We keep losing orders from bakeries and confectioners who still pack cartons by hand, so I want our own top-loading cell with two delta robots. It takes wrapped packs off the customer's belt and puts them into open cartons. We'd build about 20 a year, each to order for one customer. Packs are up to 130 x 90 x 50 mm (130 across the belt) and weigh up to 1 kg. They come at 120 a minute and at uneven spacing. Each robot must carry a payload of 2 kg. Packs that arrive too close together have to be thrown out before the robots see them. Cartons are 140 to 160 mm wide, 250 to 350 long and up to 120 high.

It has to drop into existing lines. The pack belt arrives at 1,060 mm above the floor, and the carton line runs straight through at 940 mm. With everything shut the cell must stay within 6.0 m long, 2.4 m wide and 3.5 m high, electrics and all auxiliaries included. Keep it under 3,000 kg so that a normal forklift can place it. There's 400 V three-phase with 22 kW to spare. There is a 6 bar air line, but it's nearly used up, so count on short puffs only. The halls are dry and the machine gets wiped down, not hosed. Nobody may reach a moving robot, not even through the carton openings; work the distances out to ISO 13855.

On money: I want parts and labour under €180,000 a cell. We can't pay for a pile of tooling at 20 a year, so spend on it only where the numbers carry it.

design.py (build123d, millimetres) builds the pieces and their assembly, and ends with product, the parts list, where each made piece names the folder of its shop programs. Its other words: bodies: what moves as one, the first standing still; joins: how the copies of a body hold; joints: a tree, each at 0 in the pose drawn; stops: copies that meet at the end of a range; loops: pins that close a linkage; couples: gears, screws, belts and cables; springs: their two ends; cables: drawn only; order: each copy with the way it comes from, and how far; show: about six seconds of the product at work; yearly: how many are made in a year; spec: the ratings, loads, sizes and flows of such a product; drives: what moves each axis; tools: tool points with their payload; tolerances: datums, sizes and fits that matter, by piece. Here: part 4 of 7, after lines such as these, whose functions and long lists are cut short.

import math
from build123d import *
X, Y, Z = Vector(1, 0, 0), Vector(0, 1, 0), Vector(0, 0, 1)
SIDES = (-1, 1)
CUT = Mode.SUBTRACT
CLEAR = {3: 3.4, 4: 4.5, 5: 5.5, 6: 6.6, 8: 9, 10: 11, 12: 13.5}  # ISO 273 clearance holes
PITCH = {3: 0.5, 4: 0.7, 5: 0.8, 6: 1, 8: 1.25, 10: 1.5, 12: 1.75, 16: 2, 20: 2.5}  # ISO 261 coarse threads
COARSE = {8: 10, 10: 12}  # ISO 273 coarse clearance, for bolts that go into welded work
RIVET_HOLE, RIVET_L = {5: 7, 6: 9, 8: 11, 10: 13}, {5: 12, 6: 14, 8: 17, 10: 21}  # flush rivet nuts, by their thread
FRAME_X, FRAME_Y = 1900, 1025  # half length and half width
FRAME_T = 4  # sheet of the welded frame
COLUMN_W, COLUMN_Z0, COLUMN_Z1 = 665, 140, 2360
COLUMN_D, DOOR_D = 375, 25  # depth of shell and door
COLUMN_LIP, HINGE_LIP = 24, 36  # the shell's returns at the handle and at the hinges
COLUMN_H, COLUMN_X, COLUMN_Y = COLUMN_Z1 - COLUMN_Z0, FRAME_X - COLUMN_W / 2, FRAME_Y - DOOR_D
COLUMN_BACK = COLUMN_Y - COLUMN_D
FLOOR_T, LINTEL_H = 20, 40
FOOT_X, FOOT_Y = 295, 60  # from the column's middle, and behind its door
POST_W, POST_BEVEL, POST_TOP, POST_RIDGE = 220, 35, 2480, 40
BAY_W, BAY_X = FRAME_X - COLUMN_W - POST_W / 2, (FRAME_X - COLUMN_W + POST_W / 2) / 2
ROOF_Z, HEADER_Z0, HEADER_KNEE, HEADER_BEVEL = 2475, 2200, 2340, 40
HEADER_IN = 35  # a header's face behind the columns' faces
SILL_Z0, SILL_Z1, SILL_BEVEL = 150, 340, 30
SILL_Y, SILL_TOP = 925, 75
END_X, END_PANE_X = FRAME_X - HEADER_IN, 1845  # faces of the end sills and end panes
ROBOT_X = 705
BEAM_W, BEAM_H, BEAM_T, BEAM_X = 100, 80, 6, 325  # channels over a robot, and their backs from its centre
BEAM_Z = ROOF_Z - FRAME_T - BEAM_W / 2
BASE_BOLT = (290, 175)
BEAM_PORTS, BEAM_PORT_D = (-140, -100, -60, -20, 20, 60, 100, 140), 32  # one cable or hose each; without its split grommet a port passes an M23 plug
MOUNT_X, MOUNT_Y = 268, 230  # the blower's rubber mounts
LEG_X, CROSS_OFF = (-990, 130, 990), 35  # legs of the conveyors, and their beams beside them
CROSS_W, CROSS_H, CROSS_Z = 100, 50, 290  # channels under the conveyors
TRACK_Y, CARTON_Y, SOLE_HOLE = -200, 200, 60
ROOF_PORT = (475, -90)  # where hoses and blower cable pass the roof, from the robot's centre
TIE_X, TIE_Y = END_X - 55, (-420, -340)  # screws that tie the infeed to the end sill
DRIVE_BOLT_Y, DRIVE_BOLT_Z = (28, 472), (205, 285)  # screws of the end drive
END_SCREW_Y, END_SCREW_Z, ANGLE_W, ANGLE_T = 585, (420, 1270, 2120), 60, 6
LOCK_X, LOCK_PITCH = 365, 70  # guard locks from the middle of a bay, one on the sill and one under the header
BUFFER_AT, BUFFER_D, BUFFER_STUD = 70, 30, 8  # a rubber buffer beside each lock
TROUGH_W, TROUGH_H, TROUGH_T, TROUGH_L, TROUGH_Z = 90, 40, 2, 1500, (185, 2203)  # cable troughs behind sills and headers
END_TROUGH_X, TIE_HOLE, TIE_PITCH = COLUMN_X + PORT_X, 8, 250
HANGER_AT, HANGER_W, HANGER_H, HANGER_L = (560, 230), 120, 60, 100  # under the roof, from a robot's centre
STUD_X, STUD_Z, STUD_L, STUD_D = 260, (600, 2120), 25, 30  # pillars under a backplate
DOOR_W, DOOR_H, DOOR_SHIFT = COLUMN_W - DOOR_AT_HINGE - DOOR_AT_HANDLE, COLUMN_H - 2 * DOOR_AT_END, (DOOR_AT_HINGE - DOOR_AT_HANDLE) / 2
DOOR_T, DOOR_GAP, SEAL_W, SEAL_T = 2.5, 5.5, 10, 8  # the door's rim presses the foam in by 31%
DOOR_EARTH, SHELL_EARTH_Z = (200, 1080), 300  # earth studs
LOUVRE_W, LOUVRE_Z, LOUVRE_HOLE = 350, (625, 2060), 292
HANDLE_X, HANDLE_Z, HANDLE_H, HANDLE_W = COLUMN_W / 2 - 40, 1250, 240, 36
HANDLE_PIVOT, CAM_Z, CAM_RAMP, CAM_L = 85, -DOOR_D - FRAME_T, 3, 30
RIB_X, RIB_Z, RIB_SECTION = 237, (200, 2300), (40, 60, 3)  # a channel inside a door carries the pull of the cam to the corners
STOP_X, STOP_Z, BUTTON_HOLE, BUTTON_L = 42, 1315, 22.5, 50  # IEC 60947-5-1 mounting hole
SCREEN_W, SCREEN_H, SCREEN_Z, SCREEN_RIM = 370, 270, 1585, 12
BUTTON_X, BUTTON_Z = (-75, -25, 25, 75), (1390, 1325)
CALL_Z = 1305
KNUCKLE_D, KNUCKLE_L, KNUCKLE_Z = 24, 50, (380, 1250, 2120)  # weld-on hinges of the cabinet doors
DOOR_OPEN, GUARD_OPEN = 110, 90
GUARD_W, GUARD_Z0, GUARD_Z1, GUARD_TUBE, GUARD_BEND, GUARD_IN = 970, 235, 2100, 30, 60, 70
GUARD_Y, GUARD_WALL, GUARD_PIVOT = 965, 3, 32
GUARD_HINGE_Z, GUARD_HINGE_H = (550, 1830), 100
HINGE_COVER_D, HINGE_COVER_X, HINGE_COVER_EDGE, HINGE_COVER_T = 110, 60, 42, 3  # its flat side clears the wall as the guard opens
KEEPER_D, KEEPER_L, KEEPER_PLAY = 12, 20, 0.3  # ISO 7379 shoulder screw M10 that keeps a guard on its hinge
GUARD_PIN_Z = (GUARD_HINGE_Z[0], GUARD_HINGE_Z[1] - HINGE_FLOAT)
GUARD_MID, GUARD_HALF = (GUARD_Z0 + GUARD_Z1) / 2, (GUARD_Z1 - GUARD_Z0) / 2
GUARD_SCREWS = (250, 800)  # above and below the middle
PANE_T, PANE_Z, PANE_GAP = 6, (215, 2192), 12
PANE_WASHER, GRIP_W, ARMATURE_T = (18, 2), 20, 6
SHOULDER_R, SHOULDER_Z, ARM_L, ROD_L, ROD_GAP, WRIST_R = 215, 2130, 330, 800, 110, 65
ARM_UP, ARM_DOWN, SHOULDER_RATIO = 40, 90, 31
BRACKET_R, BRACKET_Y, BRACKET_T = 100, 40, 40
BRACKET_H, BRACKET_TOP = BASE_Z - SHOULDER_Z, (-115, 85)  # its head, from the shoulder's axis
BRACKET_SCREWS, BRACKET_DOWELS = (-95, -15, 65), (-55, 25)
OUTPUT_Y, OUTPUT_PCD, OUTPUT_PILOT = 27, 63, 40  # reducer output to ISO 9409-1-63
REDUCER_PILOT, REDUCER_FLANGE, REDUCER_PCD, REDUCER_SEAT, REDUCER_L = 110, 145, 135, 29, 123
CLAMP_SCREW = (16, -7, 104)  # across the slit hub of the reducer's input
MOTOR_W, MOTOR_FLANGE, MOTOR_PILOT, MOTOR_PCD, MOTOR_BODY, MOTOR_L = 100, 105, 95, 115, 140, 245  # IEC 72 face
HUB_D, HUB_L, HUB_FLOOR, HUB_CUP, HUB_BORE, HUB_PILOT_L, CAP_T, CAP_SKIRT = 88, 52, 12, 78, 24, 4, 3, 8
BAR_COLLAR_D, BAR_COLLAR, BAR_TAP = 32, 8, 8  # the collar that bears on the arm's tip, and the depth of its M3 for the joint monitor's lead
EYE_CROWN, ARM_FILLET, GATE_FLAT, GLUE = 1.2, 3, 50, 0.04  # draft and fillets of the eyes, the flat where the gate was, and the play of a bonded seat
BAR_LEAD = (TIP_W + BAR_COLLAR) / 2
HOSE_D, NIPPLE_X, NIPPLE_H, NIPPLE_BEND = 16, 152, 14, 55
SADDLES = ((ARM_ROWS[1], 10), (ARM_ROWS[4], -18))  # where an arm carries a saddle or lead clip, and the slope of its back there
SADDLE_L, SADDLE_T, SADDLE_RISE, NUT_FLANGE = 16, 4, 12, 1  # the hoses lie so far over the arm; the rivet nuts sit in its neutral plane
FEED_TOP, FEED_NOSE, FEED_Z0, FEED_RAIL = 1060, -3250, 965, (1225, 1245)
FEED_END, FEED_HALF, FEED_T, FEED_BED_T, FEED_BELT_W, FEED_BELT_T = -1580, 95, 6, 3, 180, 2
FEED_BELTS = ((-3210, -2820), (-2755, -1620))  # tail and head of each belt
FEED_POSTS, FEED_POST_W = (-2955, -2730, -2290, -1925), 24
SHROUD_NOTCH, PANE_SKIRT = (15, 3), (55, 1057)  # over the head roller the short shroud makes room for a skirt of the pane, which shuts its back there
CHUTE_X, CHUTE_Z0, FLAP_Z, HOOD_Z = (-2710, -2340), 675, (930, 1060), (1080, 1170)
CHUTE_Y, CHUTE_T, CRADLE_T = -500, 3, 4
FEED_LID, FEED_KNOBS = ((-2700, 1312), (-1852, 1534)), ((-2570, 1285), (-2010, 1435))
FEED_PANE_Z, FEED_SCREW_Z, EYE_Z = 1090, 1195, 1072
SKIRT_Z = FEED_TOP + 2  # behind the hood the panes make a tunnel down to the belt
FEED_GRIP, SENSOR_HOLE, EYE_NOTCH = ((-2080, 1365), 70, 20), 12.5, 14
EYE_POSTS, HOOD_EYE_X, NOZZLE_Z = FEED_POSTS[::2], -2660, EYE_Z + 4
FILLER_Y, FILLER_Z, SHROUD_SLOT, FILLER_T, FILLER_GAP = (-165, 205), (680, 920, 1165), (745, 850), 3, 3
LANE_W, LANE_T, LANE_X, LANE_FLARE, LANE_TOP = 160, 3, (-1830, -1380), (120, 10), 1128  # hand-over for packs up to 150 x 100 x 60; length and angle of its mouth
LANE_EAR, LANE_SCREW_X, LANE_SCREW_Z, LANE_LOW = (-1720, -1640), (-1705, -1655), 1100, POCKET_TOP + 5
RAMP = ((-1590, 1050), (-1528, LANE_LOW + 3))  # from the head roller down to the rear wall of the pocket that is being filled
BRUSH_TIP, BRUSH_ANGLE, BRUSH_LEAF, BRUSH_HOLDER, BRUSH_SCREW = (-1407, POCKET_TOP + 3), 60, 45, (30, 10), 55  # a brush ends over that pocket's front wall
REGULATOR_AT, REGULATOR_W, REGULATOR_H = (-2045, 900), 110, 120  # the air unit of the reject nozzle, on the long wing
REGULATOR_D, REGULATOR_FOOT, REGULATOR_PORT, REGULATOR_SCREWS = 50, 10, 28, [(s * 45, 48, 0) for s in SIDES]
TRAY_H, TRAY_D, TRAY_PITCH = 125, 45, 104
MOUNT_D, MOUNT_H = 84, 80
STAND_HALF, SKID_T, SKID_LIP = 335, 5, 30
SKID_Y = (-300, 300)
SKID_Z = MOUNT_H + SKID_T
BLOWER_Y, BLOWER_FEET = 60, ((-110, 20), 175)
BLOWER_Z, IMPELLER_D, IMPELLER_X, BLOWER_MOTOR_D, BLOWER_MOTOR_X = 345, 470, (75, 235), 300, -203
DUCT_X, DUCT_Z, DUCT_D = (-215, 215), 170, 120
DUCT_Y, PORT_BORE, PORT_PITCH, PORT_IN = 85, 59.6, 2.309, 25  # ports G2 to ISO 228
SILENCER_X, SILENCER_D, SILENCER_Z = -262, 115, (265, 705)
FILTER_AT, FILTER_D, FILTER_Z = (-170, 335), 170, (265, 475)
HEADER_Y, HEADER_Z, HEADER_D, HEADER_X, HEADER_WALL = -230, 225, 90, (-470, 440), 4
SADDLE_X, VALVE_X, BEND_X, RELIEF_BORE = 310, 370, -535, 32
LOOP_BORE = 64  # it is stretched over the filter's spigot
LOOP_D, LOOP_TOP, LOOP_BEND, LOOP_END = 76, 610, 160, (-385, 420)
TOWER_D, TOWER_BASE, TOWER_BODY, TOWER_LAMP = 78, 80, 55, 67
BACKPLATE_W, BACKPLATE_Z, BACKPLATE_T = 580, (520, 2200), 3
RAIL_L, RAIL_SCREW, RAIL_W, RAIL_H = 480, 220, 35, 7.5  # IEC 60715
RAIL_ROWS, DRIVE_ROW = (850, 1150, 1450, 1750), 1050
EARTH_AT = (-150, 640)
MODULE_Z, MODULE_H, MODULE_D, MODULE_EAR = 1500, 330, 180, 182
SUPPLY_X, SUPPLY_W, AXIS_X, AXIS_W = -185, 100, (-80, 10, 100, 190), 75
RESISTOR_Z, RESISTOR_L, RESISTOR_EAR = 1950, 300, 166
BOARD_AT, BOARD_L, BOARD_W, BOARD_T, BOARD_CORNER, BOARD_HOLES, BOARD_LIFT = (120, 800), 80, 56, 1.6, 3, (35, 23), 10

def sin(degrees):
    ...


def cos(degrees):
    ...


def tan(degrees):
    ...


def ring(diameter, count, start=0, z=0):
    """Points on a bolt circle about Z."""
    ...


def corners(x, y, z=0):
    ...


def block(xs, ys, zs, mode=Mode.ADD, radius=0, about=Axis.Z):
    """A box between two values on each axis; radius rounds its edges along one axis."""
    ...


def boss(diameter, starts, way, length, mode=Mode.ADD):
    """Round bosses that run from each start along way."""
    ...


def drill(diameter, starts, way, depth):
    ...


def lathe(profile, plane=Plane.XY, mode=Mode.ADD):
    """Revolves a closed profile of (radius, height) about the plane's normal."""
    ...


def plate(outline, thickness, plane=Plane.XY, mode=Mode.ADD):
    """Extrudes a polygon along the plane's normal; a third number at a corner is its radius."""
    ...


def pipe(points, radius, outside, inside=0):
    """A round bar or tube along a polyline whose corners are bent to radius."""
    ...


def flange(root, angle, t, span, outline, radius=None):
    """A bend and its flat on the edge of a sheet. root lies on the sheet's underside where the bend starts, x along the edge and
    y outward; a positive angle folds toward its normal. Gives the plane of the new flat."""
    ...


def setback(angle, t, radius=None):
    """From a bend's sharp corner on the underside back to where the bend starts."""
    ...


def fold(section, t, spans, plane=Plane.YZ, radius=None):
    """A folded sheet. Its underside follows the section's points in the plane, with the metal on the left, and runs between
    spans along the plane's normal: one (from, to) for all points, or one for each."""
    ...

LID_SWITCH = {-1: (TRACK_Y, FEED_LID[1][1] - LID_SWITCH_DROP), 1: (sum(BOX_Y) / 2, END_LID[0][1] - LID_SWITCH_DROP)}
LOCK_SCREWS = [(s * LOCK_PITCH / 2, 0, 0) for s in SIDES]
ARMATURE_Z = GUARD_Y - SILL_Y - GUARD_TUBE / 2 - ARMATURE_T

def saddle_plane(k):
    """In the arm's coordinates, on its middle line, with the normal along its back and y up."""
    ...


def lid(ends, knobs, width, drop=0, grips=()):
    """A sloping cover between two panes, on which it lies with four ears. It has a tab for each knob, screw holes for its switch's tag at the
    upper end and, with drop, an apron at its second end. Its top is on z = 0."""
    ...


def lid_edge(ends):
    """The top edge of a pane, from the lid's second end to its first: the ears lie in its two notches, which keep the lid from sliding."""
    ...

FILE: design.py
def make_hood_cheek():
    """It shuts one side of the hood in front of the pane; sketched in (y, z) of the cell."""
    (y0, y1), top = (CHUTE_Y + CHUTE_T, TRACK_Y - FEED_HALF - FEED_T - PANE_T - FILLER_GAP), HOOD_Z[1] - CHUTE_T
    with BuildPart() as cheek:
        plate([(y0, SKIRT_Z), (y1, SKIRT_Z), (y1, top), (y0, top, CHUTE_T + 1)], CHUTE_T)
    return cheek.part


def make_reject_nozzle():
    with BuildPart() as nozzle:
        lathe([(1.5, -13), (4, -13), (6, -11), (6, 0), (14, 0), (14, 46), (6, 46), (6, 56), (1.5, 56)])
    return nozzle.part


def make_air_regulator():
    """A shut-off valve and a filter regulator on a plate, which lies on z = 0; their knobs are toward +Y and the ports along X."""
    w, h = REGULATOR_W / 2, REGULATOR_H / 2
    with BuildPart() as unit:
        block((-w, w), (-h, h), (0, REGULATOR_FOOT), radius=6)
        block((-w, w), (-20, 20), (REGULATOR_FOOT, REGULATOR_D), radius=4, about=Axis.X)
        boss(26, [(s * 22, 20, REGULATOR_PORT) for s in SIDES], Y, 32)
        boss(34, [(-22, -20, REGULATOR_PORT)], -Y, h - 20)  # the filter's bowl
        boss(30, [(-22, 0, REGULATOR_D)], Z, 10)  # gauge
        drill(CLEAR[6], REGULATOR_SCREWS, Z, REGULATOR_FOOT)
    return unit.part


def make_feed_pane():
    """Sketched in (x, z) of the cell;"""
    (x0, _), (x1, _), (grip, *slot) = *FEED_LID, FEED_GRIP
    left, (a, b), over = FEED_POSTS[0] - 15, (CHUTE_X[0] + 18, CHUTE_X[1] - 4), HOOD_Z[1] + 5
    eye = [(EYE_POSTS[1] + s * EYE_NOTCH, z, 4) for s in SIDES for z in (SKIRT_Z, EYE_Z + EYE_NOTCH)[::-s]]
    skirt = [(FEED_BELTS[0][1] + s * PANE_SKIRT[0], z, 6) for s in SIDES for z in (FEED_PANE_Z, PANE_SKIRT[1])[::-s]]
    with BuildPart() as pane:
        plate([(left, FEED_PANE_Z, 6), *skirt, (a, FEED_PANE_Z, 6), (a, over, 8), (b, over, 8), (b, SKIRT_Z, 6), *eye, (x1, SKIRT_Z, 6), *lid_edge(FEED_LID),
               (x0, FEED_RAIL[1], 8), (left, FEED_RAIL[1], 6)], PANE_T)
        drill(CLEAR[8], [(x, FEED_SCREW_Z, 0) for x in FEED_POSTS] + [(*spot, 0) for spot in FEED_KNOBS], Z, PANE_T)
        with BuildSketch(Pos(grip)):
            SlotOverall(*slot)
        extrude(amount=PANE_T, mode=CUT)
    return pane.part


def make_feed_lid():
    return lid(FEED_LID, FEED_KNOBS, 2 * (FEED_HALF + FEED_T), grips=(200, 680))


BRUSH_ROOT = (BRUSH_TIP[0] - (LANE_TOP - BRUSH_TIP[1]) / tan(BRUSH_ANGLE), LANE_TOP)
BRUSH_PLANE = Plane((BRUSH_ROOT[0], 0, BRUSH_ROOT[1]), Y, (-sin(BRUSH_ANGLE), 0, -cos(BRUSH_ANGLE)))  # under the roof's leaf, with y down the slope
BRUSH_TAPS = [(s * BRUSH_SCREW, BRUSH_LEAF - BRUSH_HOLDER[0] / 2, 0) for s in SIDES]


def make_lane_roof():
    """It straddles the ears of the infeed's plates and carries the guides; its leaf, bent down between them, holds the brush. A format part."""
    half, leaf, (x0, x1) = FEED_HALF + FEED_T - LANE_T, LANE_W / 2 - 2, LANE_EAR
    back, drop = setback(-BRUSH_ANGLE, LANE_T), LANE_TOP - LANE_SCREW_Z + 12 - LANE_T
    end = BRUSH_ROOT[0] - back
    outline = [(x0, half), (x1, half), (x1, half - 2 * LANE_T, 2), (end - 2 * LANE_T, half - 2 * LANE_T, 3), (end - 2 * LANE_T, leaf, 2), (end, leaf)]
    with BuildPart() as roof:
        plate([(x, -y, *rest) for x, y, *rest in outline] + outline[::-1], LANE_T, Plane.XY.offset(LANE_TOP))
        for s in SIDES:
            flange(Plane((0, s * half, LANE_TOP), s * X, Z), -90, LANE_T, (s * x0, s * x1), [(s * x0, 0), (s * x1, 0), (s * x1, drop, 6), (s * x0, drop, 6)])
        length = BRUSH_LEAF - back
        flange(Plane((end, 0, LANE_TOP), -Y, Z), -BRUSH_ANGLE, LANE_T, (-leaf, leaf), [(-leaf, 0), (leaf, 0), (leaf, length, 3), (-leaf, length, 3)])
        drill(CLEAR[6], [(x, -2 * half, LANE_SCREW_Z) for x in LANE_SCREW_X], Y, 4 * half)
        drill(CLEAR[5], [BRUSH_PLANE.from_local_coords(spot) for spot in BRUSH_TAPS], -BRUSH_PLANE.z_dir, LANE_T)
    return roof.part


def lane_guide(side):
    """Its mouth gathers a pack from the belt's whole width; beyond the head roller it reaches down to the pocket."""
    (x0, x1), (flare, angle), y = LANE_X, LANE_FLARE, LANE_W / 2
    with BuildPart() as guide:
        fold([(x0, side * (y + flare * tan(angle))), (x0 + flare, side * y), (x1, side * y)][::side], LANE_T, (LANE_LOW, LANE_TOP), Plane.XY)
        block((2 * x0, RAMP[0][0]), (-2 * y, 2 * y), (0, SKIRT_Z), CUT, 6, Axis.Y)
    return guide.part


def make_front_guide():
    return lane_guide(-1)


def make_rear_guide():
    return lane_guide(1)


def make_lane_ramp():
    """Between the two guides, along X down the slope; its top is on z = 0."""
    with BuildPart() as ramp:
        block((0, math.dist(*RAMP)), (-LANE_W / 2, LANE_W / 2), (-LANE_T, 0))
    return ramp.part


def make_stop_brush():
    """It turns a flying pack down into the pocket and takes its speed; the filled pocket moves on through the bristles. They are drawn as one blade."""
    (width, thick), half, tip = BRUSH_HOLDER, LANE_W / 2 - 3, math.dist(BRUSH_ROOT, BRUSH_TIP)
    with BuildPart() as brush:
        block((-half, half), (BRUSH_LEAF - width, BRUSH_LEAF), (0, thick), radius=2, about=Axis.X)
        plate([(BRUSH_LEAF, 2), (tip, 0), (tip - 2, 3), (BRUSH_LEAF, 5)], 2 * half, Plane.YZ.offset(-half))
        drill(5, BRUSH_TAPS, Z, thick)
    return brush.part


def make_cable_tray():
    """A wire basket along X; its middle stands on the origin."""
    count, w = 10, TRAY_D / 2
    half = (count - 1) * TRAY_PITCH / 2
    with BuildPart() as tray:
        for k in range(count):
            x = k * TRAY_PITCH - half
            block((x - 2.5, x + 2.5), (-w, w), (0, TRAY_H))
            block((x - 2.5, x + 2.5), (5 - w, w - 5), (5, TRAY_H), CUT)
        boss(6, [(-half - 12, s * w, z) for s in SIDES for z in (45, TRAY_H - 4)], X, 2 * half + 24)
    return tray.part


# Blower sets and signal tower

def make_rubber_mount():
    r = MOUNT_D / 2
    with BuildPart() as mount:
        lathe([(0, -25), (4.4, -25), (5, -24.4), (5, 0), (r, 0), (r, 24), (r - 8, 32), (r - 2, 42), (r - 2, 54), (20, 72), (20, MOUNT_H), (5, MOUNT_H), (5, MOUNT_H - 16), (0, MOUNT_H - 16)])
    return mount.part


BLOWER_BOLTS = [(x, BLOWER_Y + s * BLOWER_FEET[1], 0) for x in BLOWER_FEET[0] for s in SIDES]
SADDLE_BOLTS = [(s * SADDLE_X, HEADER_Y, 0) for s in SIDES]


def make_blower_skid():
    (y0, y1) = SKID_Y
    with BuildPart() as skid:
        fold([(y0, SKID_LIP + 6), (y0, 0), (y1, 0), (y1, SKID_LIP + 6)], SKID_T, (-STAND_HALF, STAND_HALF))
        drill(CLEAR[10], corners(MOUNT_X, MOUNT_Y) + SADDLE_BOLTS, Z, SKID_T)
        drill(RIVET_HOLE[10], BLOWER_BOLTS, Z, SKID_T)
    return skid.part


INLET_Y = BLOWER_Y + DUCT_Y + 75
BLOWER_PLUG = (-40, BLOWER_Y + 205, BLOWER_Z + 20)


def make_blower():
    """A side-channel blower with its motor, two silencer ducts and foot; the origin is on the roof."""
    (x0, x1), r, m, axis = IMPELLER_X, IMPELLER_D / 2, BLOWER_MOTOR_D / 2, Plane((0, BLOWER_Y, BLOWER_Z), Y, X)
    with BuildPart() as blower:
        lathe([(0, BLOWER_MOTOR_X), (m - 16, BLOWER_MOTOR_X), (m, BLOWER_MOTOR_X + 16), (m, -110), (m - 14, -110), (m - 14, x0 - 20), (m, x0 - 20), (m, x0), (r - 14, x0), (r, x0 + 14),
               (r, x0 + 76), (r - 3, x0 + 80), (r, x0 + 84), (r, x1 - 14), (r - 14, x1), (120, x1), (105, x1 - 25), (60, x1 - 25), (50, x1), (0, x1)], axis)
        add([axis.location * Rot(0, 0, 12 * n) * Solid.make_box(18, 5, x0 + 90, Plane((m - 18, -2.5, -110))) for n in range(30)])  # cooling fins
        for s in SIDES:
            lathe([(0, DUCT_X[0]), (DUCT_D / 2 - 22, DUCT_X[0]), (DUCT_D / 2, DUCT_X[0] + 40), (DUCT_D / 2, DUCT_X[1] - 40), (DUCT_D / 2 - 22, DUCT_X[1]), (0, DUCT_X[1])],
                  Plane((0, BLOWER_Y + s * DUCT_Y, DUCT_Z), Y, X))
        block((-140, 50), (BLOWER_Y - 195, BLOWER_Y + 195), (SKID_Z, SKID_Z + 8), radius=10)
        block((-130, 40), (BLOWER_Y - 120, BLOWER_Y + 120), (SKID_Z + 8, DUCT_Z - 20))
        block((-95, 15), (BLOWER_Y + m - 25, BLOWER_Y + 205), (BLOWER_Z - 55, BLOWER_Z + 55), radius=10, about=Axis.Y)  # terminal box
        boss(PORT_BORE + 16, [(FILTER_AT[0], BLOWER_Y + DUCT_Y, DUCT_Z)], Y, 75)
        drill(PORT_BORE, [(FILTER_AT[0], BLOWER_Y + DUCT_Y, DUCT_Z)], Y, 75)
        drill(PORT_BORE, [(DUCT_X[0], BLOWER_Y - DUCT_Y, DUCT_Z)], X, 60)
        drill(CLEAR[10], [(x, y, SKID_Z) for x, y, _ in BLOWER_BOLTS], Z, 8)
    return blower.part


def make_outlet_elbow():
    y = BLOWER_Y - DUCT_Y
    with BuildPart() as elbow:
        add(pipe([(DUCT_X[0] + PORT_IN, y, DUCT_Z), (SILENCER_X, y, DUCT_Z), (SILENCER_X, y, SILENCER_Z[0] + PORT_IN)], 40, PORT_BORE, PORT_BORE - 8))
    return elbow.part


def make_silencer():
    r, h = SILENCER_D / 2, SILENCER_Z[1] - SILENCER_Z[0]
    with BuildPart() as silencer:
        lathe([(PORT_BORE / 2, 0), (r - 6, 0), (r, 6), (r, h - 62), (r - 10, h - 58), (r - 10, h - 48), (r, h - 44), (r, h - 24), (r - 14, h - 6), (PORT_BORE / 2 - 4, h),
               (PORT_BORE / 2 - 4, PORT_IN + 4), (PORT_BORE / 2, PORT_IN + 4)])
    return silencer.part


def make_inlet_filter():
    """A canister with an elbow under it and a hose spigot beside it; the origin is on the roof."""
    (x, y), (z0, z1), r, (end_x, end_z) = FILTER_AT, FILTER_Z, FILTER_D / 2, LOOP_END
    with BuildPart() as canister:
        lathe([(0, z0), (r - 10, z0), (r, z0 + 10), (r, z1 - 20), (r + 4, z1 - 20), (r + 4, z1 - 8), (r - 20, z1), (0, z1)], Plane((x, y, 0)))
        add(pipe([(x, INLET_Y - PORT_IN, DUCT_Z), (x, y, DUCT_Z), (x, y, z0 + 5)], 45, PORT_BORE))
        add(pipe([(x - r + 12, y, end_z - 45), (end_x, y, end_z - 45), (end_x, y, end_z + 30)], 40, LOOP_BORE + 2))
    return canister.part


def make_suction_hose():
    end_x, end_z = LOOP_END
    with BuildPart() as hose:
        add(pipe([(BEND_X, HEADER_Y, HEADER_Z + 55), (BEND_X, HEADER_Y, LOOP_TOP), (end_x, FILTER_AT[1], LOOP_TOP), (end_x, FILTER_AT[1], end_z)], LOOP_BEND, LOOP_D, LOOP_BORE))
    return hose.part


def make_vacuum_pipe():
    """Along X; the relief valve sits over the hole."""
    with BuildPart() as tube:
        boss(HEADER_D, [(HEADER_X[0], 0, 0)], X, HEADER_X[1] - HEADER_X[0])
        drill(HEADER_D - 2 * HEADER_WALL, [(HEADER_X[0], 0, 0)], X, HEADER_X[1] - HEADER_X[0])
        drill(RELIEF_BORE, [(VALVE_X, 0, 0)], Z, HEADER_D)
    return tube.part


def make_pipe_elbow():
    r = HEADER_D / 2
    with BuildPart() as elbow:
        add(pipe([(HEADER_X[0] + 30, 0, 0), (BEND_X, 0, 0), (BEND_X, 0, 85)], 54, HEADER_D + 12, HEADER_D - 24))
        drill(HEADER_D + 0.2, [(HEADER_X[0], 0, 0)], X, 30)
        drill(LOOP_D + 0.2, [(BEND_X, 0, 55)], Z, 30)
    return elbow.part


def make_pipe_clip():
    low = SKID_Z - HEADER_Z
    with BuildPart() as clip:
        boss(HEADER_D + 18, [(-14, 0, 0)], X, 28)
        block((-14, 14), (-20, 20), (low, -40))
        block((-14, 14), (-72, 72), (-7, 7))
        drill(HEADER_D, [(-14, 0, 0)], X, 28)
        drill(10, [(0, 0, low)], Z, 20)
    return clip.part


def make_relief_valve():
    with BuildPart() as valve:
        boss(HEADER_D + 20, [(-30, 0, 0)], X, 60)
        lathe([(0, 40), (22, 40), (22, 78), (13, 84), (13, 122), (9, 130), (0, 130)])
        drill(HEADER_D + 0.2, [(-30, 0, 0)], X, 60)
        drill(RELIEF_BORE, [(0, 0, 0)], Z, 74)
    return valve.part


VALVE_PORTS = [(ROOF_PORT[0], s * 20, -105) for s in SIDES]


def make_vacuum_valve():
    """Closes the pipe; each of its two outlets is switched by a solenoid."""
    end = HEADER_X[1]
    with BuildPart() as valve:
        boss(HEADER_D + 12, [(end - 30, 0, 0)], X, 60)
        block((end + 15, end + 55), (-42, 42), (-80, 20), radius=8)
        boss(24, VALVE_PORTS, Z, 30)
        drill(HEADER_D + 0.2, [(end - 30, 0, 0)], X, 30)
        drill(HOSE_D + 0.1, VALVE_PORTS, Z, 16)
    return valve.part


def make_tower_base():
    r = TOWER_D / 2
    with BuildPart() as base:
        lathe([(7, -16), (11, -16), (11, 0), (r - 6, 0), (r - 8, 14), (r - 16, 30), (r - 16, 58), (r, TOWER_BASE), (7, TOWER_BASE)])
    return base.part


def tower_tier(height):
    r = TOWER_D / 2
    with BuildPart() as tier:
        lathe([(0, 0), (r - 2, 0), (r, 2), (r, height - 2), (r - 2, height), (0, height)])
    return tier.part


# Electrics

def backplate(holes):
    """Sketched in (x, z) of a cabinet, with its face on z = 0."""
    with BuildPart() as sheet:
        block((-BACKPLATE_W / 2, BACKPLATE_W / 2), BACKPLATE_Z, (-BACKPLATE_T, 0), radius=10)
        drill(COARSE[8], [(s * STUD_X, z, 0) for s in SIDES for z in STUD_Z], -Z, BACKPLATE_T)
        for d, spots in holes.items():
            drill(d, spots, -Z, BACKPLATE_T)
    return sheet.part


def rail_screws(rows):
    return [(s * RAIL_SCREW, z, 0) for z in rows for s in SIDES]


def module_screws(xs):
    return [(x, MODULE_Z + s * MODULE_EAR, 0) for x in xs for s in SIDES]


RESISTOR_SCREWS = [(s * RESISTOR_EAR, RESISTOR_Z, 0) for s in SIDES]
BOARD_SCREWS = [(BOARD_AT[0] + x, BOARD_AT[1] + z, 0) for x, z, _ in corners(*BOARD_HOLES)]


def make_rail_backplate():
    return backplate({RIVET_HOLE[5]: rail_screws(RAIL_ROWS), RIVET_HOLE[6]: [(*EARTH_AT, 0)]})


def make_drive_backplate():
    return backplate({3: BOARD_SCREWS, RIVET_HOLE[5]: rail_screws([DRIVE_ROW]) + module_screws([SUPPLY_X, *AXIS_X]) + RESISTOR_SCREWS, RIVET_HOLE[6]: [(*EARTH_AT, 0)]})


def make_mounting_rail():
    half = [(13.5, 0), (13.5, RAIL_H - 1), (RAIL_W / 2, RAIL_H - 1), (RAIL_W / 2, RAIL_H), (12.5, RAIL_H), (12.5, 1)]
    with BuildPart() as rail:
        plate(half + [(-y, z) for y, z in half[::-1]], RAIL_L, Plane.YZ.offset(-RAIL_L / 2))
        drill(CLEAR[5], rail_screws([0]), Z, 1)
    return rail.part


def make_rail_device(width, height, depth):
    """A case with a row of terminals on its upper and lower step; it snaps onto a rail along X."""
    w, h, lip = width / 2, height / 2, RAIL_W / 2 + 0.05
    half = [(0, RAIL_H), (lip, RAIL_H), (lip, RAIL_H - 1.05), (lip - 0.6, RAIL_H - 1.05), (lip, 3), (lip + 1.5, 3), (lip + 1.5, 14), (lip + 4, 14), (lip + 4, 3),
            (h, 3), (h, depth - 12), (h - 16, depth - 12), (h - 16, depth, 2)]
    with BuildPart() as case:
        plate(half[1:] + [(-y, *rest) for y, *rest in half[:0:-1]], width, Plane.YZ.offset(-w))
        drill(6, [(x, s * (h - 6), depth - 12) for x in range(10 - int(w), int(w) - 8, 15) for s in SIDES], -Z, 3)
    return case.part


def make_drive_module(width):
    """A bookshelf case with a heat sink at its back and plugs on its front."""
    w, h = width / 2, MODULE_H / 2
    with BuildPart() as case:
        block((-w, w), (-h, h), (0, MODULE_D - 14), radius=4)
        block((-w, w), (-MODULE_EAR - 10, MODULE_EAR + 10), (0, 3), radius=4)
        for k in range(-3, 4):
            block((9 * k - 2.5, 9 * k + 2.5), (-h, h), (6, 50), CUT)
        for s in SIDES:
            block((6 - w, w - 6), (s * (h - 30), s * (h - 4)), (MODULE_D - 14, MODULE_D), radius=2)
        drill(CLEAR[5], [(0, s * MODULE_EAR, 0) for s in SIDES], Z, 3)
    return case.part


def make_braking_resistor():
    with BuildPart() as resistor:
        block((-RESISTOR_L / 2, RESISTOR_L / 2), (-40, 40), (0, 40), radius=4, about=Axis.X)
        block((-RESISTOR_EAR - 10, RESISTOR_EAR + 10), (-25, 25), (0, 3), radius=4)
        for k in range(-3, 4):
            block((-RESISTOR_L / 2 + 30, RESISTOR_L / 2), (10 * k - 2, 10 * k + 2), (35, 40), CUT)
        drill(CLEAR[5], [(s * RESISTOR_EAR, 0, 0) for s in SIDES], Z, 3)
    return resistor.part


def make_joint_monitor():
    """The board that passes 5 mA down each pair of rods to the earthed platform, and reports a pair that has come off."""
    with BuildPart() as board:
        block((-BOARD_L / 2, BOARD_L / 2), (-BOARD_W / 2, BOARD_W / 2), (0, BOARD_T), radius=BOARD_CORNER)
        drill(3.2, corners(*BOARD_HOLES), Z, BOARD_T)
    return board.part


def make_board_spacer():
    with BuildPart() as spacer:
        plate([p[:2] for p in ring(5.5 / cos(30), 6)], BOARD_LIFT)
        boss(3, [(0, 0, 0)], -Z, 5)
        drill(3, [(0, 0, BOARD_LIFT)], -Z, 7)
    return spacer.part


# Where the copies go, what holds them, and the order in which they are fitted

PLACES, BODIES = {}, {"frame": []}
JOINS, JOINTS, STOPS, LOOPS, COUPLES, SPRINGS, DRIVES, TOOLS, CABLES, ORDER = ([] for _ in range(10))
WORLD = Location()


def point(frame, *xyz):
    return [round(v, 4) for v in (frame * Pos(*xyz)).position]


def heading(frame, way):
    return [round(v, 6) for v in (frame * Pos(way)).position - frame.position]


def facing(origin, way, x_way=None):
    """The place at origin whose Z points along way."""
    return Plane(origin=origin, x_dir=x_way, z_dir=way).location


def put(piece, place, body="frame"):
    """Places a copy on a body and gives its name."""
    PLACES.setdefault(piece, []).append(place)
    BODIES.setdefault(body, []).append(name := f"{piece}-{len(PLACES[piece])}")
    return name


def copies(piece, shape):
    return [place * shape for place in PLACES[piece]]


def step(names, way, travel, frame=WORLD):
    return {"put": [names] if isinstance(names, str) else list(names), "from": heading(frame, way), "travel": travel}


def route(names, moves, frame=WORLD):
    """A step of several straight moves, from the copies' places outward."""
    return {"put": [names] if isinstance(names, str) else list(names), "path": [heading(frame, move) for move in moves]}


def group(name, steps):
    return {"group": name, "steps": steps}


def fasten(piece, frame, spots, way, body="frame", travel=None):
    """Screws or nuts that bear at the spots and come from way; gives their step. On what turns or shakes they are set with threadlocker."""
    length = int(piece.rpartition("x")[2]) if piece[-3:].count("x") else 20
    return step([put(piece, frame * facing(spot, way), body) for spot in spots], way, travel or length + 2, frame)


def join(how, one, *others):
    JOINS.extend([other, one, how] for other in others)


def rivet(d, wall, frame, spots, way, body="frame"):
    """Sets rivet nuts in the face of a wall that looks toward way; gives their step."""
    nuts = [put(f"Rivet nut M{d}", frame * facing(spot, -way), body) for spot in spots]
    join("crimp", wall, *nuts)
    return step(nuts, way, 30, frame)


def hinge(name, on, moves, frame, at, axis, **more):
    JOINTS.append({"name": name, "type": "hinge", "on": on, "moves": moves, "at": point(frame, *at), "axis": heading(frame, axis), **more})


def made(folder, material, finish, **more):
    return {"folder": folder, "material": material, "finish": finish, **more}


def bought(name, finish, material, grams, **more):
    return {"bought": name, "finish": finish, "material": material, "grams": grams, **more}


def threads(d, starts, way, length, male=False, pitch=None):
    return [{"male": male, "d": d, "pitch": pitch or PITCH[d], "from": list(s), "to": list(Vector(s) + way * length)} for s in starts]


PAINT, STEEL, BLACK, ALU = "#c9cdd2 paint", "stainless steel", "black plastic", "aluminium"


# The four cabinets: x of the column, side (-1 front), door, and the side of its handle as seen from outside
CABINETS = {"drive 1": (-1, -1, "Drive door", 1), "control": (1, -1, "Control door", -1), "drive 2": (1, 1, "Drive door", 1), "power": (-1, 1, "Power door", -1)}
CABINET = {name: Pos(sx * COLUMN_X, sy * COLUMN_Y, 0) * Rot(0, 0, 90 + 90 * sy) for name, (sx, sy, _, _) in CABINETS.items()}
SIDE = {sy: Rot(0, 0, 90 + 90 * sy) for sy in SIDES}  # the rear is the front turned half round
END = {sx: Rot(0, 0, 90 * sx) for sx in SIDES}
GUARDS = ((-1, -1, 1), (1, -1, 1), (1, 1, 1), (-1, 1, -1))  # bay, side, and +1 if hinged on the left as seen from outside
HANDS = {1: "Left-hand", -1: "Right-hand"}  # a cabinet is named by the side of its hinges
SHELL, POST, SILL, ROOF, CROSS, DOOR_PINS, GUARD_PINS = {}, {}, {}, {}, {}, {}, {}
BARREL = threads(22, [(0, 0, 0)], -Z, 16, male=True, pitch=1)


def door_pivot(name, z):
    """A cabinet's hinge, its X toward the door's front."""
    return CABINET[name] * Pos(-CABINETS[name][3] * (COLUMN_W - KNUCKLE_D) / 2, -DOOR_D / 2, z) * Rot(0, 0, -90)


def shell_earth(name):
    return CABINET[name] * facing((0, COLUMN_D - FRAME_T, SHELL_EARTH_Z), -Y, X)


def earth_lug(stud, body="frame"):
    """A lug and its nut on the stud at that place; gives their steps."""
    return [step(put("Earth lug", stud * Pos(0, 0, 2), body), Z, 15, stud), fasten("Nut M6", stud, [(0, 0, 3)], Z, body)]


def guard_wall(bay, side, hand):
    """On the floor under a guard, at the wall that it is hinged to, with X along the guard."""
    return Pos(bay * BAY_X + side * hand * BAY_W / 2, side * GUARD_Y, 0) * Rot(0, 0, 90 + 90 * side * hand)


def lock_x(bay, side):
    """Near the free edge of that guard."""
    return next(bay * BAY_X - side * hand * LOCK_X for *at, hand in GUARDS if at == [bay, side])


def weld_frame():
    for name, at in CABINET.items():
        hand = CABINETS[name][3]
        shell = SHELL[name] = put(f"{HANDS[hand]} shell", at * Pos(0, 0, COLUMN_Z0))
        floor = put("Cabinet floor", at * Pos(0, 0, COLUMN_Z0))
        lintels = [put("Lintel", at * facing((hand * (HINGE_LIP - COLUMN_LIP) / 2, FRAME_T, z), -Y, X)) for z in (COLUMN_Z0 + LINTEL_H, COLUMN_Z1)]
        stud = put("Earth stud", shell_earth(name))
        roof, cap = (put(piece, at * Pos(0, (COLUMN_D - DOOR_D) / 2, COLUMN_Z1)) for piece in ("Cabinet roof", "Cabinet cap"))
        pillars = [put("Backplate pillar", at * facing((s * STUD_X, COLUMN_D - FRAME_T, z), -Y)) for s in SIDES for z in STUD_Z]
        DOOR_PINS[name] = [put("Frame knuckle", door_pivot(name, z)) for z in KNUCKLE_Z]
        join("weld", shell, floor, *lintels, stud, roof, *pillars, *DOOR_PINS[name])
        join("weld", roof, lintels[1], cap)
        ORDER.append(group(f"{name} column", [step(shell, Z, 10), step(floor, -Z, 30), step([*pillars, stud], -Y, 30, at), step(lintels, -Y, 20, at),
                                              step(roof, Z, 20), step(cap, Z, 20), step(DOOR_PINS[name], -Y, 30, at)]))
        ORDER.append(step(f"@{name} column", Z, 20))
    for side, turn in SIDE.items():
        at = turn * Pos(0, -FRAME_Y, COLUMN_Z0)
        POST[side] = put("Centre post", at)
        floor, POST[side, "top"] = put("Post floor", at), put("Post floor", at * Pos(0, 0, COLUMN_H - FLOOR_T))
        join("weld", POST[side], floor, POST[side, "top"])
        ORDER.extend([group(f"post {side}", [step(POST[side], Z, 10), step(floor, -Z, 30), step(POST[side, "top"], Z, 30)]), step(f"@post {side}", Z, 20)])
    column = {(sx, sy): SHELL[name] for name, (sx, sy, _, _) in CABINETS.items()}
    for z, way in zip(TROUGH_Z, (-Z, Z)):
        for s in SIDES:
            halves = [put("Long trough", Pos(bay * TROUGH_L / 2, s * (COLUMN_BACK - TROUGH_W / 2), z)) for bay in SIDES]
            end = put("End trough", Pos(s * END_TROUGH_X, 0, z) * Rot(0, 0, 90))
            join("weld", halves[0], column[-1, s], halves[1])
            join("weld", halves[1], column[1, s])
            join("weld", end, column[s, -1], column[s, 1])
            ORDER.extend([step([halves[0], end], way, 320), step(halves[1], way, 320)])
    for side, turn in SIDE.items():
        for bay in SIDES:
            SILL[bay, side] = put("Bay sill", Pos(bay * BAY_X, side * SILL_Y) * turn)
            join("weld", SILL[bay, side], column[bay, side], POST[side])
    for x in LEG_X:
        CROSS[x] = put("Cross beam", facing((x + CROSS_OFF, 0, CROSS_Z), Y, X))
        for side in SIDES:
            join("weld", SILL[-1 if x < 0 else 1, side], CROSS[x])
    ORDER.extend([step([SILL[bay, -1] for bay in SIDES], -Y, 200), step(CROSS.values(), Y, 200), step([SILL[bay, 1] for bay in SIDES], Y, 200)])
    for end, piece in zip(SIDES, ("Infeed sill", "Drive sill")):
        at = END[end] * Pos(0, -END_X)
        rail, top = put(piece, at), put("End header", at)
        angles = [put("Pane angle", Pos(end * (END_PANE_X - PANE_T), s * COLUMN_BACK, END_SCREW_Z[1]) * facing((0, 0, 0), Z * end * s, -X * end)) for s in SIDES]
        for s, angle in zip(SIDES, angles):
            join("weld", column[end, s], rail, top, angle)
        ORDER.extend([step(rail, end * X, 150), step(angles, end * X, 150), step(top, Z, 320)])
        SILL[end, "end"], ROOF[end, "end"] = rail, top
    for bay, piece in zip(SIDES, ("Left roof", "Right roof")):
        heads = [put("Left header" if bay == side else "Right header", Pos(bay * BAY_X, side * (FRAME_Y - HEADER_IN)) * turn) for side, turn in SIDE.items()]
        beams = [put("Robot beam", Pos(bay * ROBOT_X + s * BEAM_X, 0, BEAM_Z) * SIDE[s]) for s in SIDES]
        ROOF[bay] = put(piece, Pos(bay * ROBOT_X, 0, ROOF_Z - FRAME_T))
        for head, side in zip(heads, SIDES):
            join("weld", head, column[bay, side], POST[side], *beams, ROOF[bay])
        join("weld", ROOF[bay], *beams, ROOF[bay, "end"])
        for head, side in zip(heads, SIDES):
            bracket = put("Lock bracket", Pos(lock_x(bay, side), side * SILL_Y) * SIDE[side])
            join("weld", head, bracket)
            ORDER.append(group(f"header {bay} {side}", [step(head, Z, 10), step(bracket, -side * Y, 60)]))
        ORDER.append(step(f"@header {bay} -1", -Y, 250))
        for s, beam in zip(SIDES, beams):
            nuts = [put("Weld nut", Pos(bay * ROBOT_X + s * BASE_BOLT[0], k * BASE_BOLT[1], BEAM_Z - BEAM_W / 2 + BEAM_T)) for k in SIDES]
            join("weld", beam, *nuts)
            ORDER.extend([group(beam.replace("-", " "), [step(beam, Z, 10), step(nuts, -s * X, 80)]), step("@" + beam.replace("-", " "), Y, 300)])
        hangers = [put("Cable hanger", Pos(bay * ROBOT_X, 0, ROOF_Z - FRAME_T - HANGER_H) * Pos(Vector(HANGER_AT) * s) * Rot(0, 0, 90)) for s in sorted({1, bay})]
        join("weld", ROOF[bay], *hangers)
        ORDER.extend([step(f"@header {bay} 1", Y, 250), group(piece.lower(), [step(ROOF[bay], Z, 10), step(hangers, -Z, 20)]), step(f"@{piece.lower()}", Z, 100)])
    join("weld", ROOF[-1], ROOF[1])
    for bay, side, hand in GUARDS:
        wall = guard_wall(bay, side, hand)
        GUARD_PINS[bay, side] = [put("Guard hinge pin", wall * Pos(GUARD_PIVOT, 0, z)) for z in GUARD_PIN_Z]
        join("weld", column[bay, side] if abs(wall.position.X) > POST_W else POST[side], *GUARD_PINS[bay, side])
        ORDER.append(step(GUARD_PINS[bay, side], X, 50, wall))


def dress_frame():
    """What goes into the frame once it is painted."""
    for n, at in enumerate(PLACES["Robot beam"], 1):
        bushes = [put("Beam grommet", at * facing((0, y, 0), X)) for y in BEAM_PORTS]
        join("snap", f"Robot beam-{n}", *bushes)
        ORDER.extend([step(bushes, X, 20, at), rivet(10, f"Robot beam-{n}", at, [(BEAM_X - MOUNT_X, s * MOUNT_Y, BEAM_W / 2) for s in SIDES], Z)])
    for x, beam in CROSS.items():
        nuts = rivet(10, beam, WORLD, [(x + CROSS_OFF, y + s * SOLE_HOLE, CROSS_Z) for y in (TRACK_Y, CARTON_Y) for s in SIDES], Z)
        ORDER.append(route(nuts["put"], [Z * 100, Y * 1400]))
    ORDER.extend([route(rivet(8, SILL[-1, "end"], WORLD, [(-TIE_X, y, SILL_Z1) for y in TIE_Y], Z)["put"], [Z * 40, -X * 200]),
                  rivet(8, SILL[1, "end"], WORLD, [(END_X, y, z) for y in DRIVE_BOLT_Y for z in DRIVE_BOLT_Z], X)])
    for side, turn in SIDE.items():
        cap = put("Post cap", turn * Pos(0, -FRAME_Y, COLUMN_Z1))
        join("glue", POST[side, "top"], cap)
        ORDER.append(step(cap, side * Y, 220))
    spots = [point(at, s * FOOT_X, FOOT_Y, 0) for at in CABINET.values() for s in SIDES] + [(0, s * (COLUMN_Y - FOOT_Y), 0) for s in SIDES]
    ORDER.append(step([put("Lock nut M20", Pos(x, y, COLUMN_Z0) * Rot(180, 0, 0)) for x, y, _ in spots], -Z, 20))
    ORDER.append(step([put("Frame foot", Pos(spot)) for spot in spots], -Z, 60))


def panel(name, x, z):
    """The place of a part on a cabinet door's face."""
    return CABINET[name] * facing((x, -DOOR_D, z), -Y, X)

def hang_cabinet_doors():
    for name, (_, _, piece, hand) in CABINETS.items():
        at, body, latch = CABINET[name], f"{name} door", f"{name} lever"
        face = at * facing((hand * DOOR_SHIFT, -DOOR_D, (COLUMN_Z0 + COLUMN_Z1) / 2), Y, -X)
        door, seal = put(piece, face, body), put("Door seal", face * Pos(0, 0, DOOR_D - SEAL_T))
        knuckles = [put(f"{HANDS[hand]} knuckle", door_pivot(name, z), body) for z in KNUCKLE_Z]
        earth = at * facing((-hand * DOOR_EARTH[0], DOOR_T - DOOR_D, DOOR_EARTH[1]), Y, -X)
        stud = put("Earth stud", earth, body)
        bolts = [put("Door hinge bolt", door_pivot(name, z)) for z in KNUCKLE_Z]
        louvres = [put("Louvre", panel(name, 0, z), body) for z in LOUVRE_Z]
        fan = put("Cabinet fan", panel(name, 0, LOUVRE_Z[0]), body)
        pivot = panel(name, hand * HANDLE_X, HANDLE_Z + HANDLE_PIVOT)
        dish, lever = put("Handle plate", pivot, body), put("Handle lever", pivot, latch)
        cam = put("Handle cam", pivot * Rot(0, 0, 90 - 90 * hand), latch)
        rib = put("Door rib", at * Pos(hand * RIB_X, DOOR_T - DOOR_D + RIB_SECTION[1], RIB_Z[0]) * Rot(0, 0, 180), body)
        join("weld", door, *knuckles, stud, rib)
        join("glue", SHELL[name], seal)
        join("snap", door, *louvres)
        join("snap", louvres[0], fan)
        steps = [step(door, Z, 10), step(knuckles, -hand * X, 30, at), step([stud, rib], Y, 30, at), *earth_lug(earth, body),
                 step(louvres, -Y, 40, at), step(fan, Y, 40, at), step([dish, lever], -Y, 50, at),
                 fasten("Handle nut", pivot, [(0, 0, -DOOR_T), (0, -2 * HANDLE_PIVOT, -DOOR_T)], -Z, body, 40), step(cam, Y, 10, at),
                 fasten("Button screw M5x10", pivot, [(0, 0, CAM_Z - 4)], -Z, latch)]
        spots = [(x, z) for x in BUTTON_X for z in BUTTON_Z] if name == "control" else [(hand * STOP_X, STOP_Z)]
        stop = put("Main switch" if name == "power" else "Stop button", panel(name, *spots[-1]), body)
        steps += [step(put("Stop collar", panel(name, *spots[-1]), body), -Y, 10, at), step([stop, *(put("Push button", panel(name, *spot), body) for spot in spots[:-1])], -Y, 60, at),
                  fasten("Ring nut", at, [(x, DOOR_T - DOOR_D, z) for x, z in spots], Y, body, 60)]
        if name == "control":
            screen = [put(part, panel(name, 0, SCREEN_Z), body) for part in ("Screen case", "Screen glass")]
            join("snap", door, screen[0])
            join("glue", *screen)
            steps.append(step(screen, -Y, 60, at))
        if name == "power":
            contacts = put("Switch block", panel(name, *spots[-1]), body)
            join("press", stop, contacts)  # a bayonet with a locking lever
            steps.append(step(contacts, Y, 40, at))
        hook = {"at": point(at, hand * (COLUMN_W / 2 - COLUMN_LIP), FRAME_T, HANDLE_Z), "axis": [0, 0, hand], "angle": 3}  # the cam goes behind the return first
        ORDER.extend([step(seal, -Y, 30, at), group(body, steps), route(f"@{body}", [-hand * X * 16, -Y * 150], at) | {"turn": hook}, step(bolts, Z, 100)])
        for pin, bolt in zip(DOOR_PINS[name], bolts):
            join("press", pin, bolt)
        hinge(body, "frame", body, door_pivot(name, KNUCKLE_Z[0]), (0, 0, 0), -hand * Z, range=[0, DOOR_OPEN], after={latch: 90})  # upright pins too; shut, the cam holds it
        hinge(latch, body, latch, pivot, (0, 0, 0), -hand * Z, range=[0, 90], holds_by=[dish, lever])
        STOPS.extend([{"joint": body, "at": 0, "between": [door, seal]}, {"joint": body, "at": DOOR_OPEN, "between": [knuckles[0], DOOR_PINS[name][0]]},
                      {"joint": latch, "at": 90, "between": [dish, lever]}])


def fit_end_panes():
    for end, piece in zip(SIDES, ("Infeed pane", "Outfeed pane")):
        pane = put(piece, facing((end * (END_PANE_X - PANE_T / 2) - PANE_T / 2, 0, 0), X, Y))
        seat = facing((end * (END_PANE_X - PANE_T), *LID_SWITCH[end]), -end * X)
        bench = [step(pane, Z, 10), step(put("Lid switch", seat), Z, 30, seat), fasten("Sensor nut", seat, [(0, 0, -PANE_T)], -Z)]
        ORDER.extend([group(piece.lower(), bench), step(f"@{piece.lower()}", end * X, 80),
                      fasten("Pane screw", WORLD, [(end * END_PANE_X, s * END_SCREW_Y, z) for s in SIDES for z in END_SCREW_Z], end * X)])


def hang_guards():
    for side, turn in SIDE.items():
        spot = turn * facing((0, -FRAME_Y, CALL_Z), -Y, X)
        ORDER.extend([step(put("Call plate", spot), side * Y, 10), step(put("Call button", spot), side * Y, 60),
                      route(fasten("Ring nut", spot, [(0, 0, -FRAME_T)], -Z)["put"], [-Z * 260, X * 400, Z * 600], spot)])
    for number, (bay, side, hand) in enumerate(GUARDS, 1):
        wall, body, out = guard_wall(bay, side, hand), f"guard {number}", -hand * Y
        seats = [facing((lock_x(bay, side), side * SILL_Y, z), side * Y, side * hand * X) for z in (GUARD_Z0, GUARD_Z1)]
        locks, buffers = [put("Guard lock", seat) for seat in seats], [put("Guard buffer", seat * Pos(BUFFER_AT, 0)) for seat in seats]
        ORDER.extend([rivet(5, SILL[bay, side], seats[0], LOCK_SCREWS, Z), rivet(6, SILL[bay, side], seats[0], [(BUFFER_AT, 0, 0)], Z), step(locks + buffers, side * Y, 30),
                      *(fasten(f"Cap screw M5x{length}", seat * Pos(0, 0, 8), LOCK_SCREWS, Z) for seat, length in zip(seats, (20, 16)))])
        hoops = [put("Guard hoop" if s == hand else "Mirrored hoop", wall * facing((GUARD_IN + GUARD_W / 2, 0, GUARD_MID), s * Z, s * hand * X), body) for s in SIDES]
        knuckles = [put("Guard hinge socket", wall * Pos(GUARD_PIVOT, 0, z), body) for z in GUARD_HINGE_Z]
        pane = put("Guard pane", wall * facing((0, PANE_T / 2 - hand * (GUARD_TUBE + PANE_T) / 2, 0), -Y, X), body)
        covers = [put("Hinge cover", wall * facing((0, HINGE_COVER_T / 2 - hand * (GUARD_TUBE / 2 + PANE_T + HINGE_COVER_T / 2), z), -Y, X), body) for z in GUARD_HINGE_Z]
        join("glue", pane, *covers)
        join("weld", hoops[0], hoops[1], knuckles[0])
        join("weld", hoops[1], knuckles[1])
        armatures = [steps for hoop, seat in zip(hoops, seats) for steps in (
            rivet(5, hoop, seat * Pos(0, 0, ARMATURE_Z + ARMATURE_T), LOCK_SCREWS, -Z, body), step(put("Guard armature", seat, body), -out, 30, wall),
            fasten("Button screw M5x16", seat * Pos(0, 0, ARMATURE_Z), LOCK_SCREWS, -Z, body))]
        spots = [[(x, -hand * GUARD_TUBE / 2, GUARD_MID + s * z) for x in (GUARD_IN, GUARD_IN + GUARD_W) for z in GUARD_SCREWS] for s in SIDES]
        ORDER.append(group(body, [step(hoops[0], Z, 10), step(hoops[1], Z, 20), step(knuckles, -X, 30, wall), *armatures,
                                  *(rivet(6, hoop, wall, four, out, body) for hoop, four in zip(hoops, spots)), step(pane, out, 30, wall),
                                  fasten("Long pane screw", wall * Pos(out * PANE_T), spots[0] + spots[1], out, body), step(covers, out, 10, wall)]))
        keepers = [put(piece, wall * Pos(GUARD_PIVOT, 0, z + GUARD_HINGE_H / 2 + KEEPER_PLAY - KEEPER_L)) for piece, z in zip(("Hinge keeper", "Long hinge keeper"), GUARD_PIN_Z)]
        ORDER.extend([route(f"@{body}", [Z * 35, out * 150], wall), route(keepers, [Z * 45, -out * 200, *[X * 120] * (abs(wall.position.X) < POST_W)], wall)])
        hinge(body, "frame", body, wall, (GUARD_PIVOT, 0, GUARD_HINGE_Z[0]), -hand * Z, range=[0, GUARD_OPEN])  # upright pins: it stays where it is swung; shut, the locks hold it
        STOPS.extend([{"joint": body, "at": 0, "between": [hoops[0], buffers[0]]}, {"joint": body, "at": GUARD_OPEN, "between": [knuckles[0], GUARD_PINS[bay, side][0]]}])


weld_frame()
dress_frame()


ROBOT = {}  # for each robot the frames that its cables follow
HOSE_ROD = {"left": -1, "right": 1}  # the hoses follow the rear rod of the outer arm


def clip_seat(n, saddled):
    """The place of a lead's clip on the side of an arm, or on the leg of its saddle, in the arm's coordinates."""
    plane, (_, width, _, _) = saddle_plane(n), SADDLES[n][0]
    return facing(plane.origin - Y * (width / 2 + NUT_FLANGE + SADDLE_T * saddled), -Y, plane.z_dir)


def fit_shoulder(robot, k, turn, up):
    """One drive and its arm; gives the bracket's steps, the arm's steps, and the frames of the arm and the motor."""
    arm, rotor = f"{robot} arm {k}", f"{robot} rotor {k}"
    still = turn * Pos(SHOULDER_R, 0, SHOULDER_Z)
    swung = still * Rot(0, -up, 0)
    axial = lambda frame, y: frame * facing((0, y, 0), Y, X)
    gear, out, motor = axial(still, OUTPUT_Y), axial(swung, OUTPUT_Y), axial(still, OUTPUT_Y + REDUCER_L)
    bracket = put("Drive bracket", still * facing((0, BRACKET_Y + BRACKET_T, 0), -Y, X))
    reducer = [put("Reducer housing", gear), put("Reducer output", out, arm), put("Reducer input", gear, rotor)]
    servo = [put(f"Motor {part}", motor, rotor if part == "rotor" else "frame") for part in ("case", "stator", "rotor", "brake", "encoder", "cover")]
    dowels = [put(piece, still * Pos(x, BRACKET_Y + BRACKET_T / 2, BRACKET_H - sunk)) for piece, x, sunk in zip(("Dowel 8x24", "Diamond pin 8"), BRACKET_DOWELS, (12, 0))]
    join("clamp", reducer[2], servo[2])
    join("press", bracket, *dowels)
    drive = [step(bracket, Z, 10), step(dowels, Z, 20), step(reducer, Z, 60, gear), fasten("Cap screw M5x20", gear, ring(REDUCER_PCD, 8, 22.5, REDUCER_SEAT + 8), Z),
             step(servo, Z, 50, motor), fasten("Cap screw M8x25", motor, ring(MOTOR_PCD, 4, 45, 12), Z), fasten("Cap screw M5x16", gear, [CLAMP_SCREW], -Y, rotor, 70)]
    shell, hub = put("Upper arm", swung, arm), put("Arm hub", out, arm)
    bar, cap = put("Elbow bar", swung * facing((ARM_L, 0, 0), Y, X), arm), put("Hub cap", swung * facing((0, OUTPUT_Y - HUB_L, 0), -Y), arm)
    dowel = put("Diamond pin 6", out * Rot(0, 0, 30) * Pos(OUTPUT_PCD / 2, 0), arm)
    studs = [put("Ball stud", swung * facing((ARM_L, s * ROD_GAP / 2, 0), s * Y, X), arm) for s in SIDES]
    pin = put("Dowel 6x10", swung * facing((-GATE_FLAT, 0, 0), X), arm)
    terminal = put("Lead terminal", swung * facing((ARM_L - BAR_COLLAR_D / 2, -BAR_LEAD, 0), -X, Z), arm)
    join("glue", shell, hub, bar)  # the bar's anodised skin insulates it from the arm
    join("press", hub, dowel)
    join("press", shell, pin)
    join("snap", hub, cap)
    clips, screws = [], fasten("Cap screw M6x20", out, ring(OUTPUT_PCD, 6, 0, -HUB_FLOOR), -Z, arm, 62)
    for n, piece in enumerate(("Root saddle", "Tip saddle")):
        seat = swung * clip_seat(n, k == 1)
        clips.append(rivet(5, shell, swung * clip_seat(n, False), [(0, 0, 0)], Z, arm))
        if k == 1:
            clips.append(step(put(piece, swung, arm), Y, 60, seat))
        clips += [step(put("Lead clip", seat, arm), Z, 10, seat), fasten("Button screw M5x16" if k == 1 else "Button screw M5x12", seat, [(0, 0, 2)], Z, arm)]
    limb = [group(arm, [step(shell, Z, 10), step(hub, Y, 60, swung), step(pin, -X, 20, swung), step(bar, -Y, 70, swung), step(terminal, -X, 10, swung), step(dowel, Y, 20, swung),
                        *(step(stud, s * Y, 20, swung) for s, stud in zip(SIDES, studs)), *clips]),
            route(f"@{arm}", [-Y * 40, -Z * 500, -X * 300, -Y * 1500], turn) if k == 1 else step(f"@{arm}", -Y, 30, swung), route(screws["put"], [-Y * 62, -Z * 500, -Y * 1500], turn) if k == 1 else screws, step(cap, -Y, 20, swung)]
    # Within these ranges the controller keeps the rods to 43 degrees sideways, which is all that the balls allow
    hinge(f"{robot} shoulder {k}", "frame", arm, still, (0, 0, 0), Y, range=[up - ARM_UP, up + ARM_DOWN])
    hinge(rotor, "frame", rotor, motor, (0, 0, MOTOR_BODY / 2), Z)
    COUPLES.append({"follows": rotor, "drive": f"{robot} shoulder {k}", "ratio": SHOULDER_RATIO, "between": [reducer[2], reducer[1]], "unit": True})
    DRIVES.append({"joint": f"{robot} shoulder {k}", "by": [servo[1], servo[2]], "rated": 92, "peak": 240, "speed": 700, "brake": True})
    return drive, limb, swung, motor
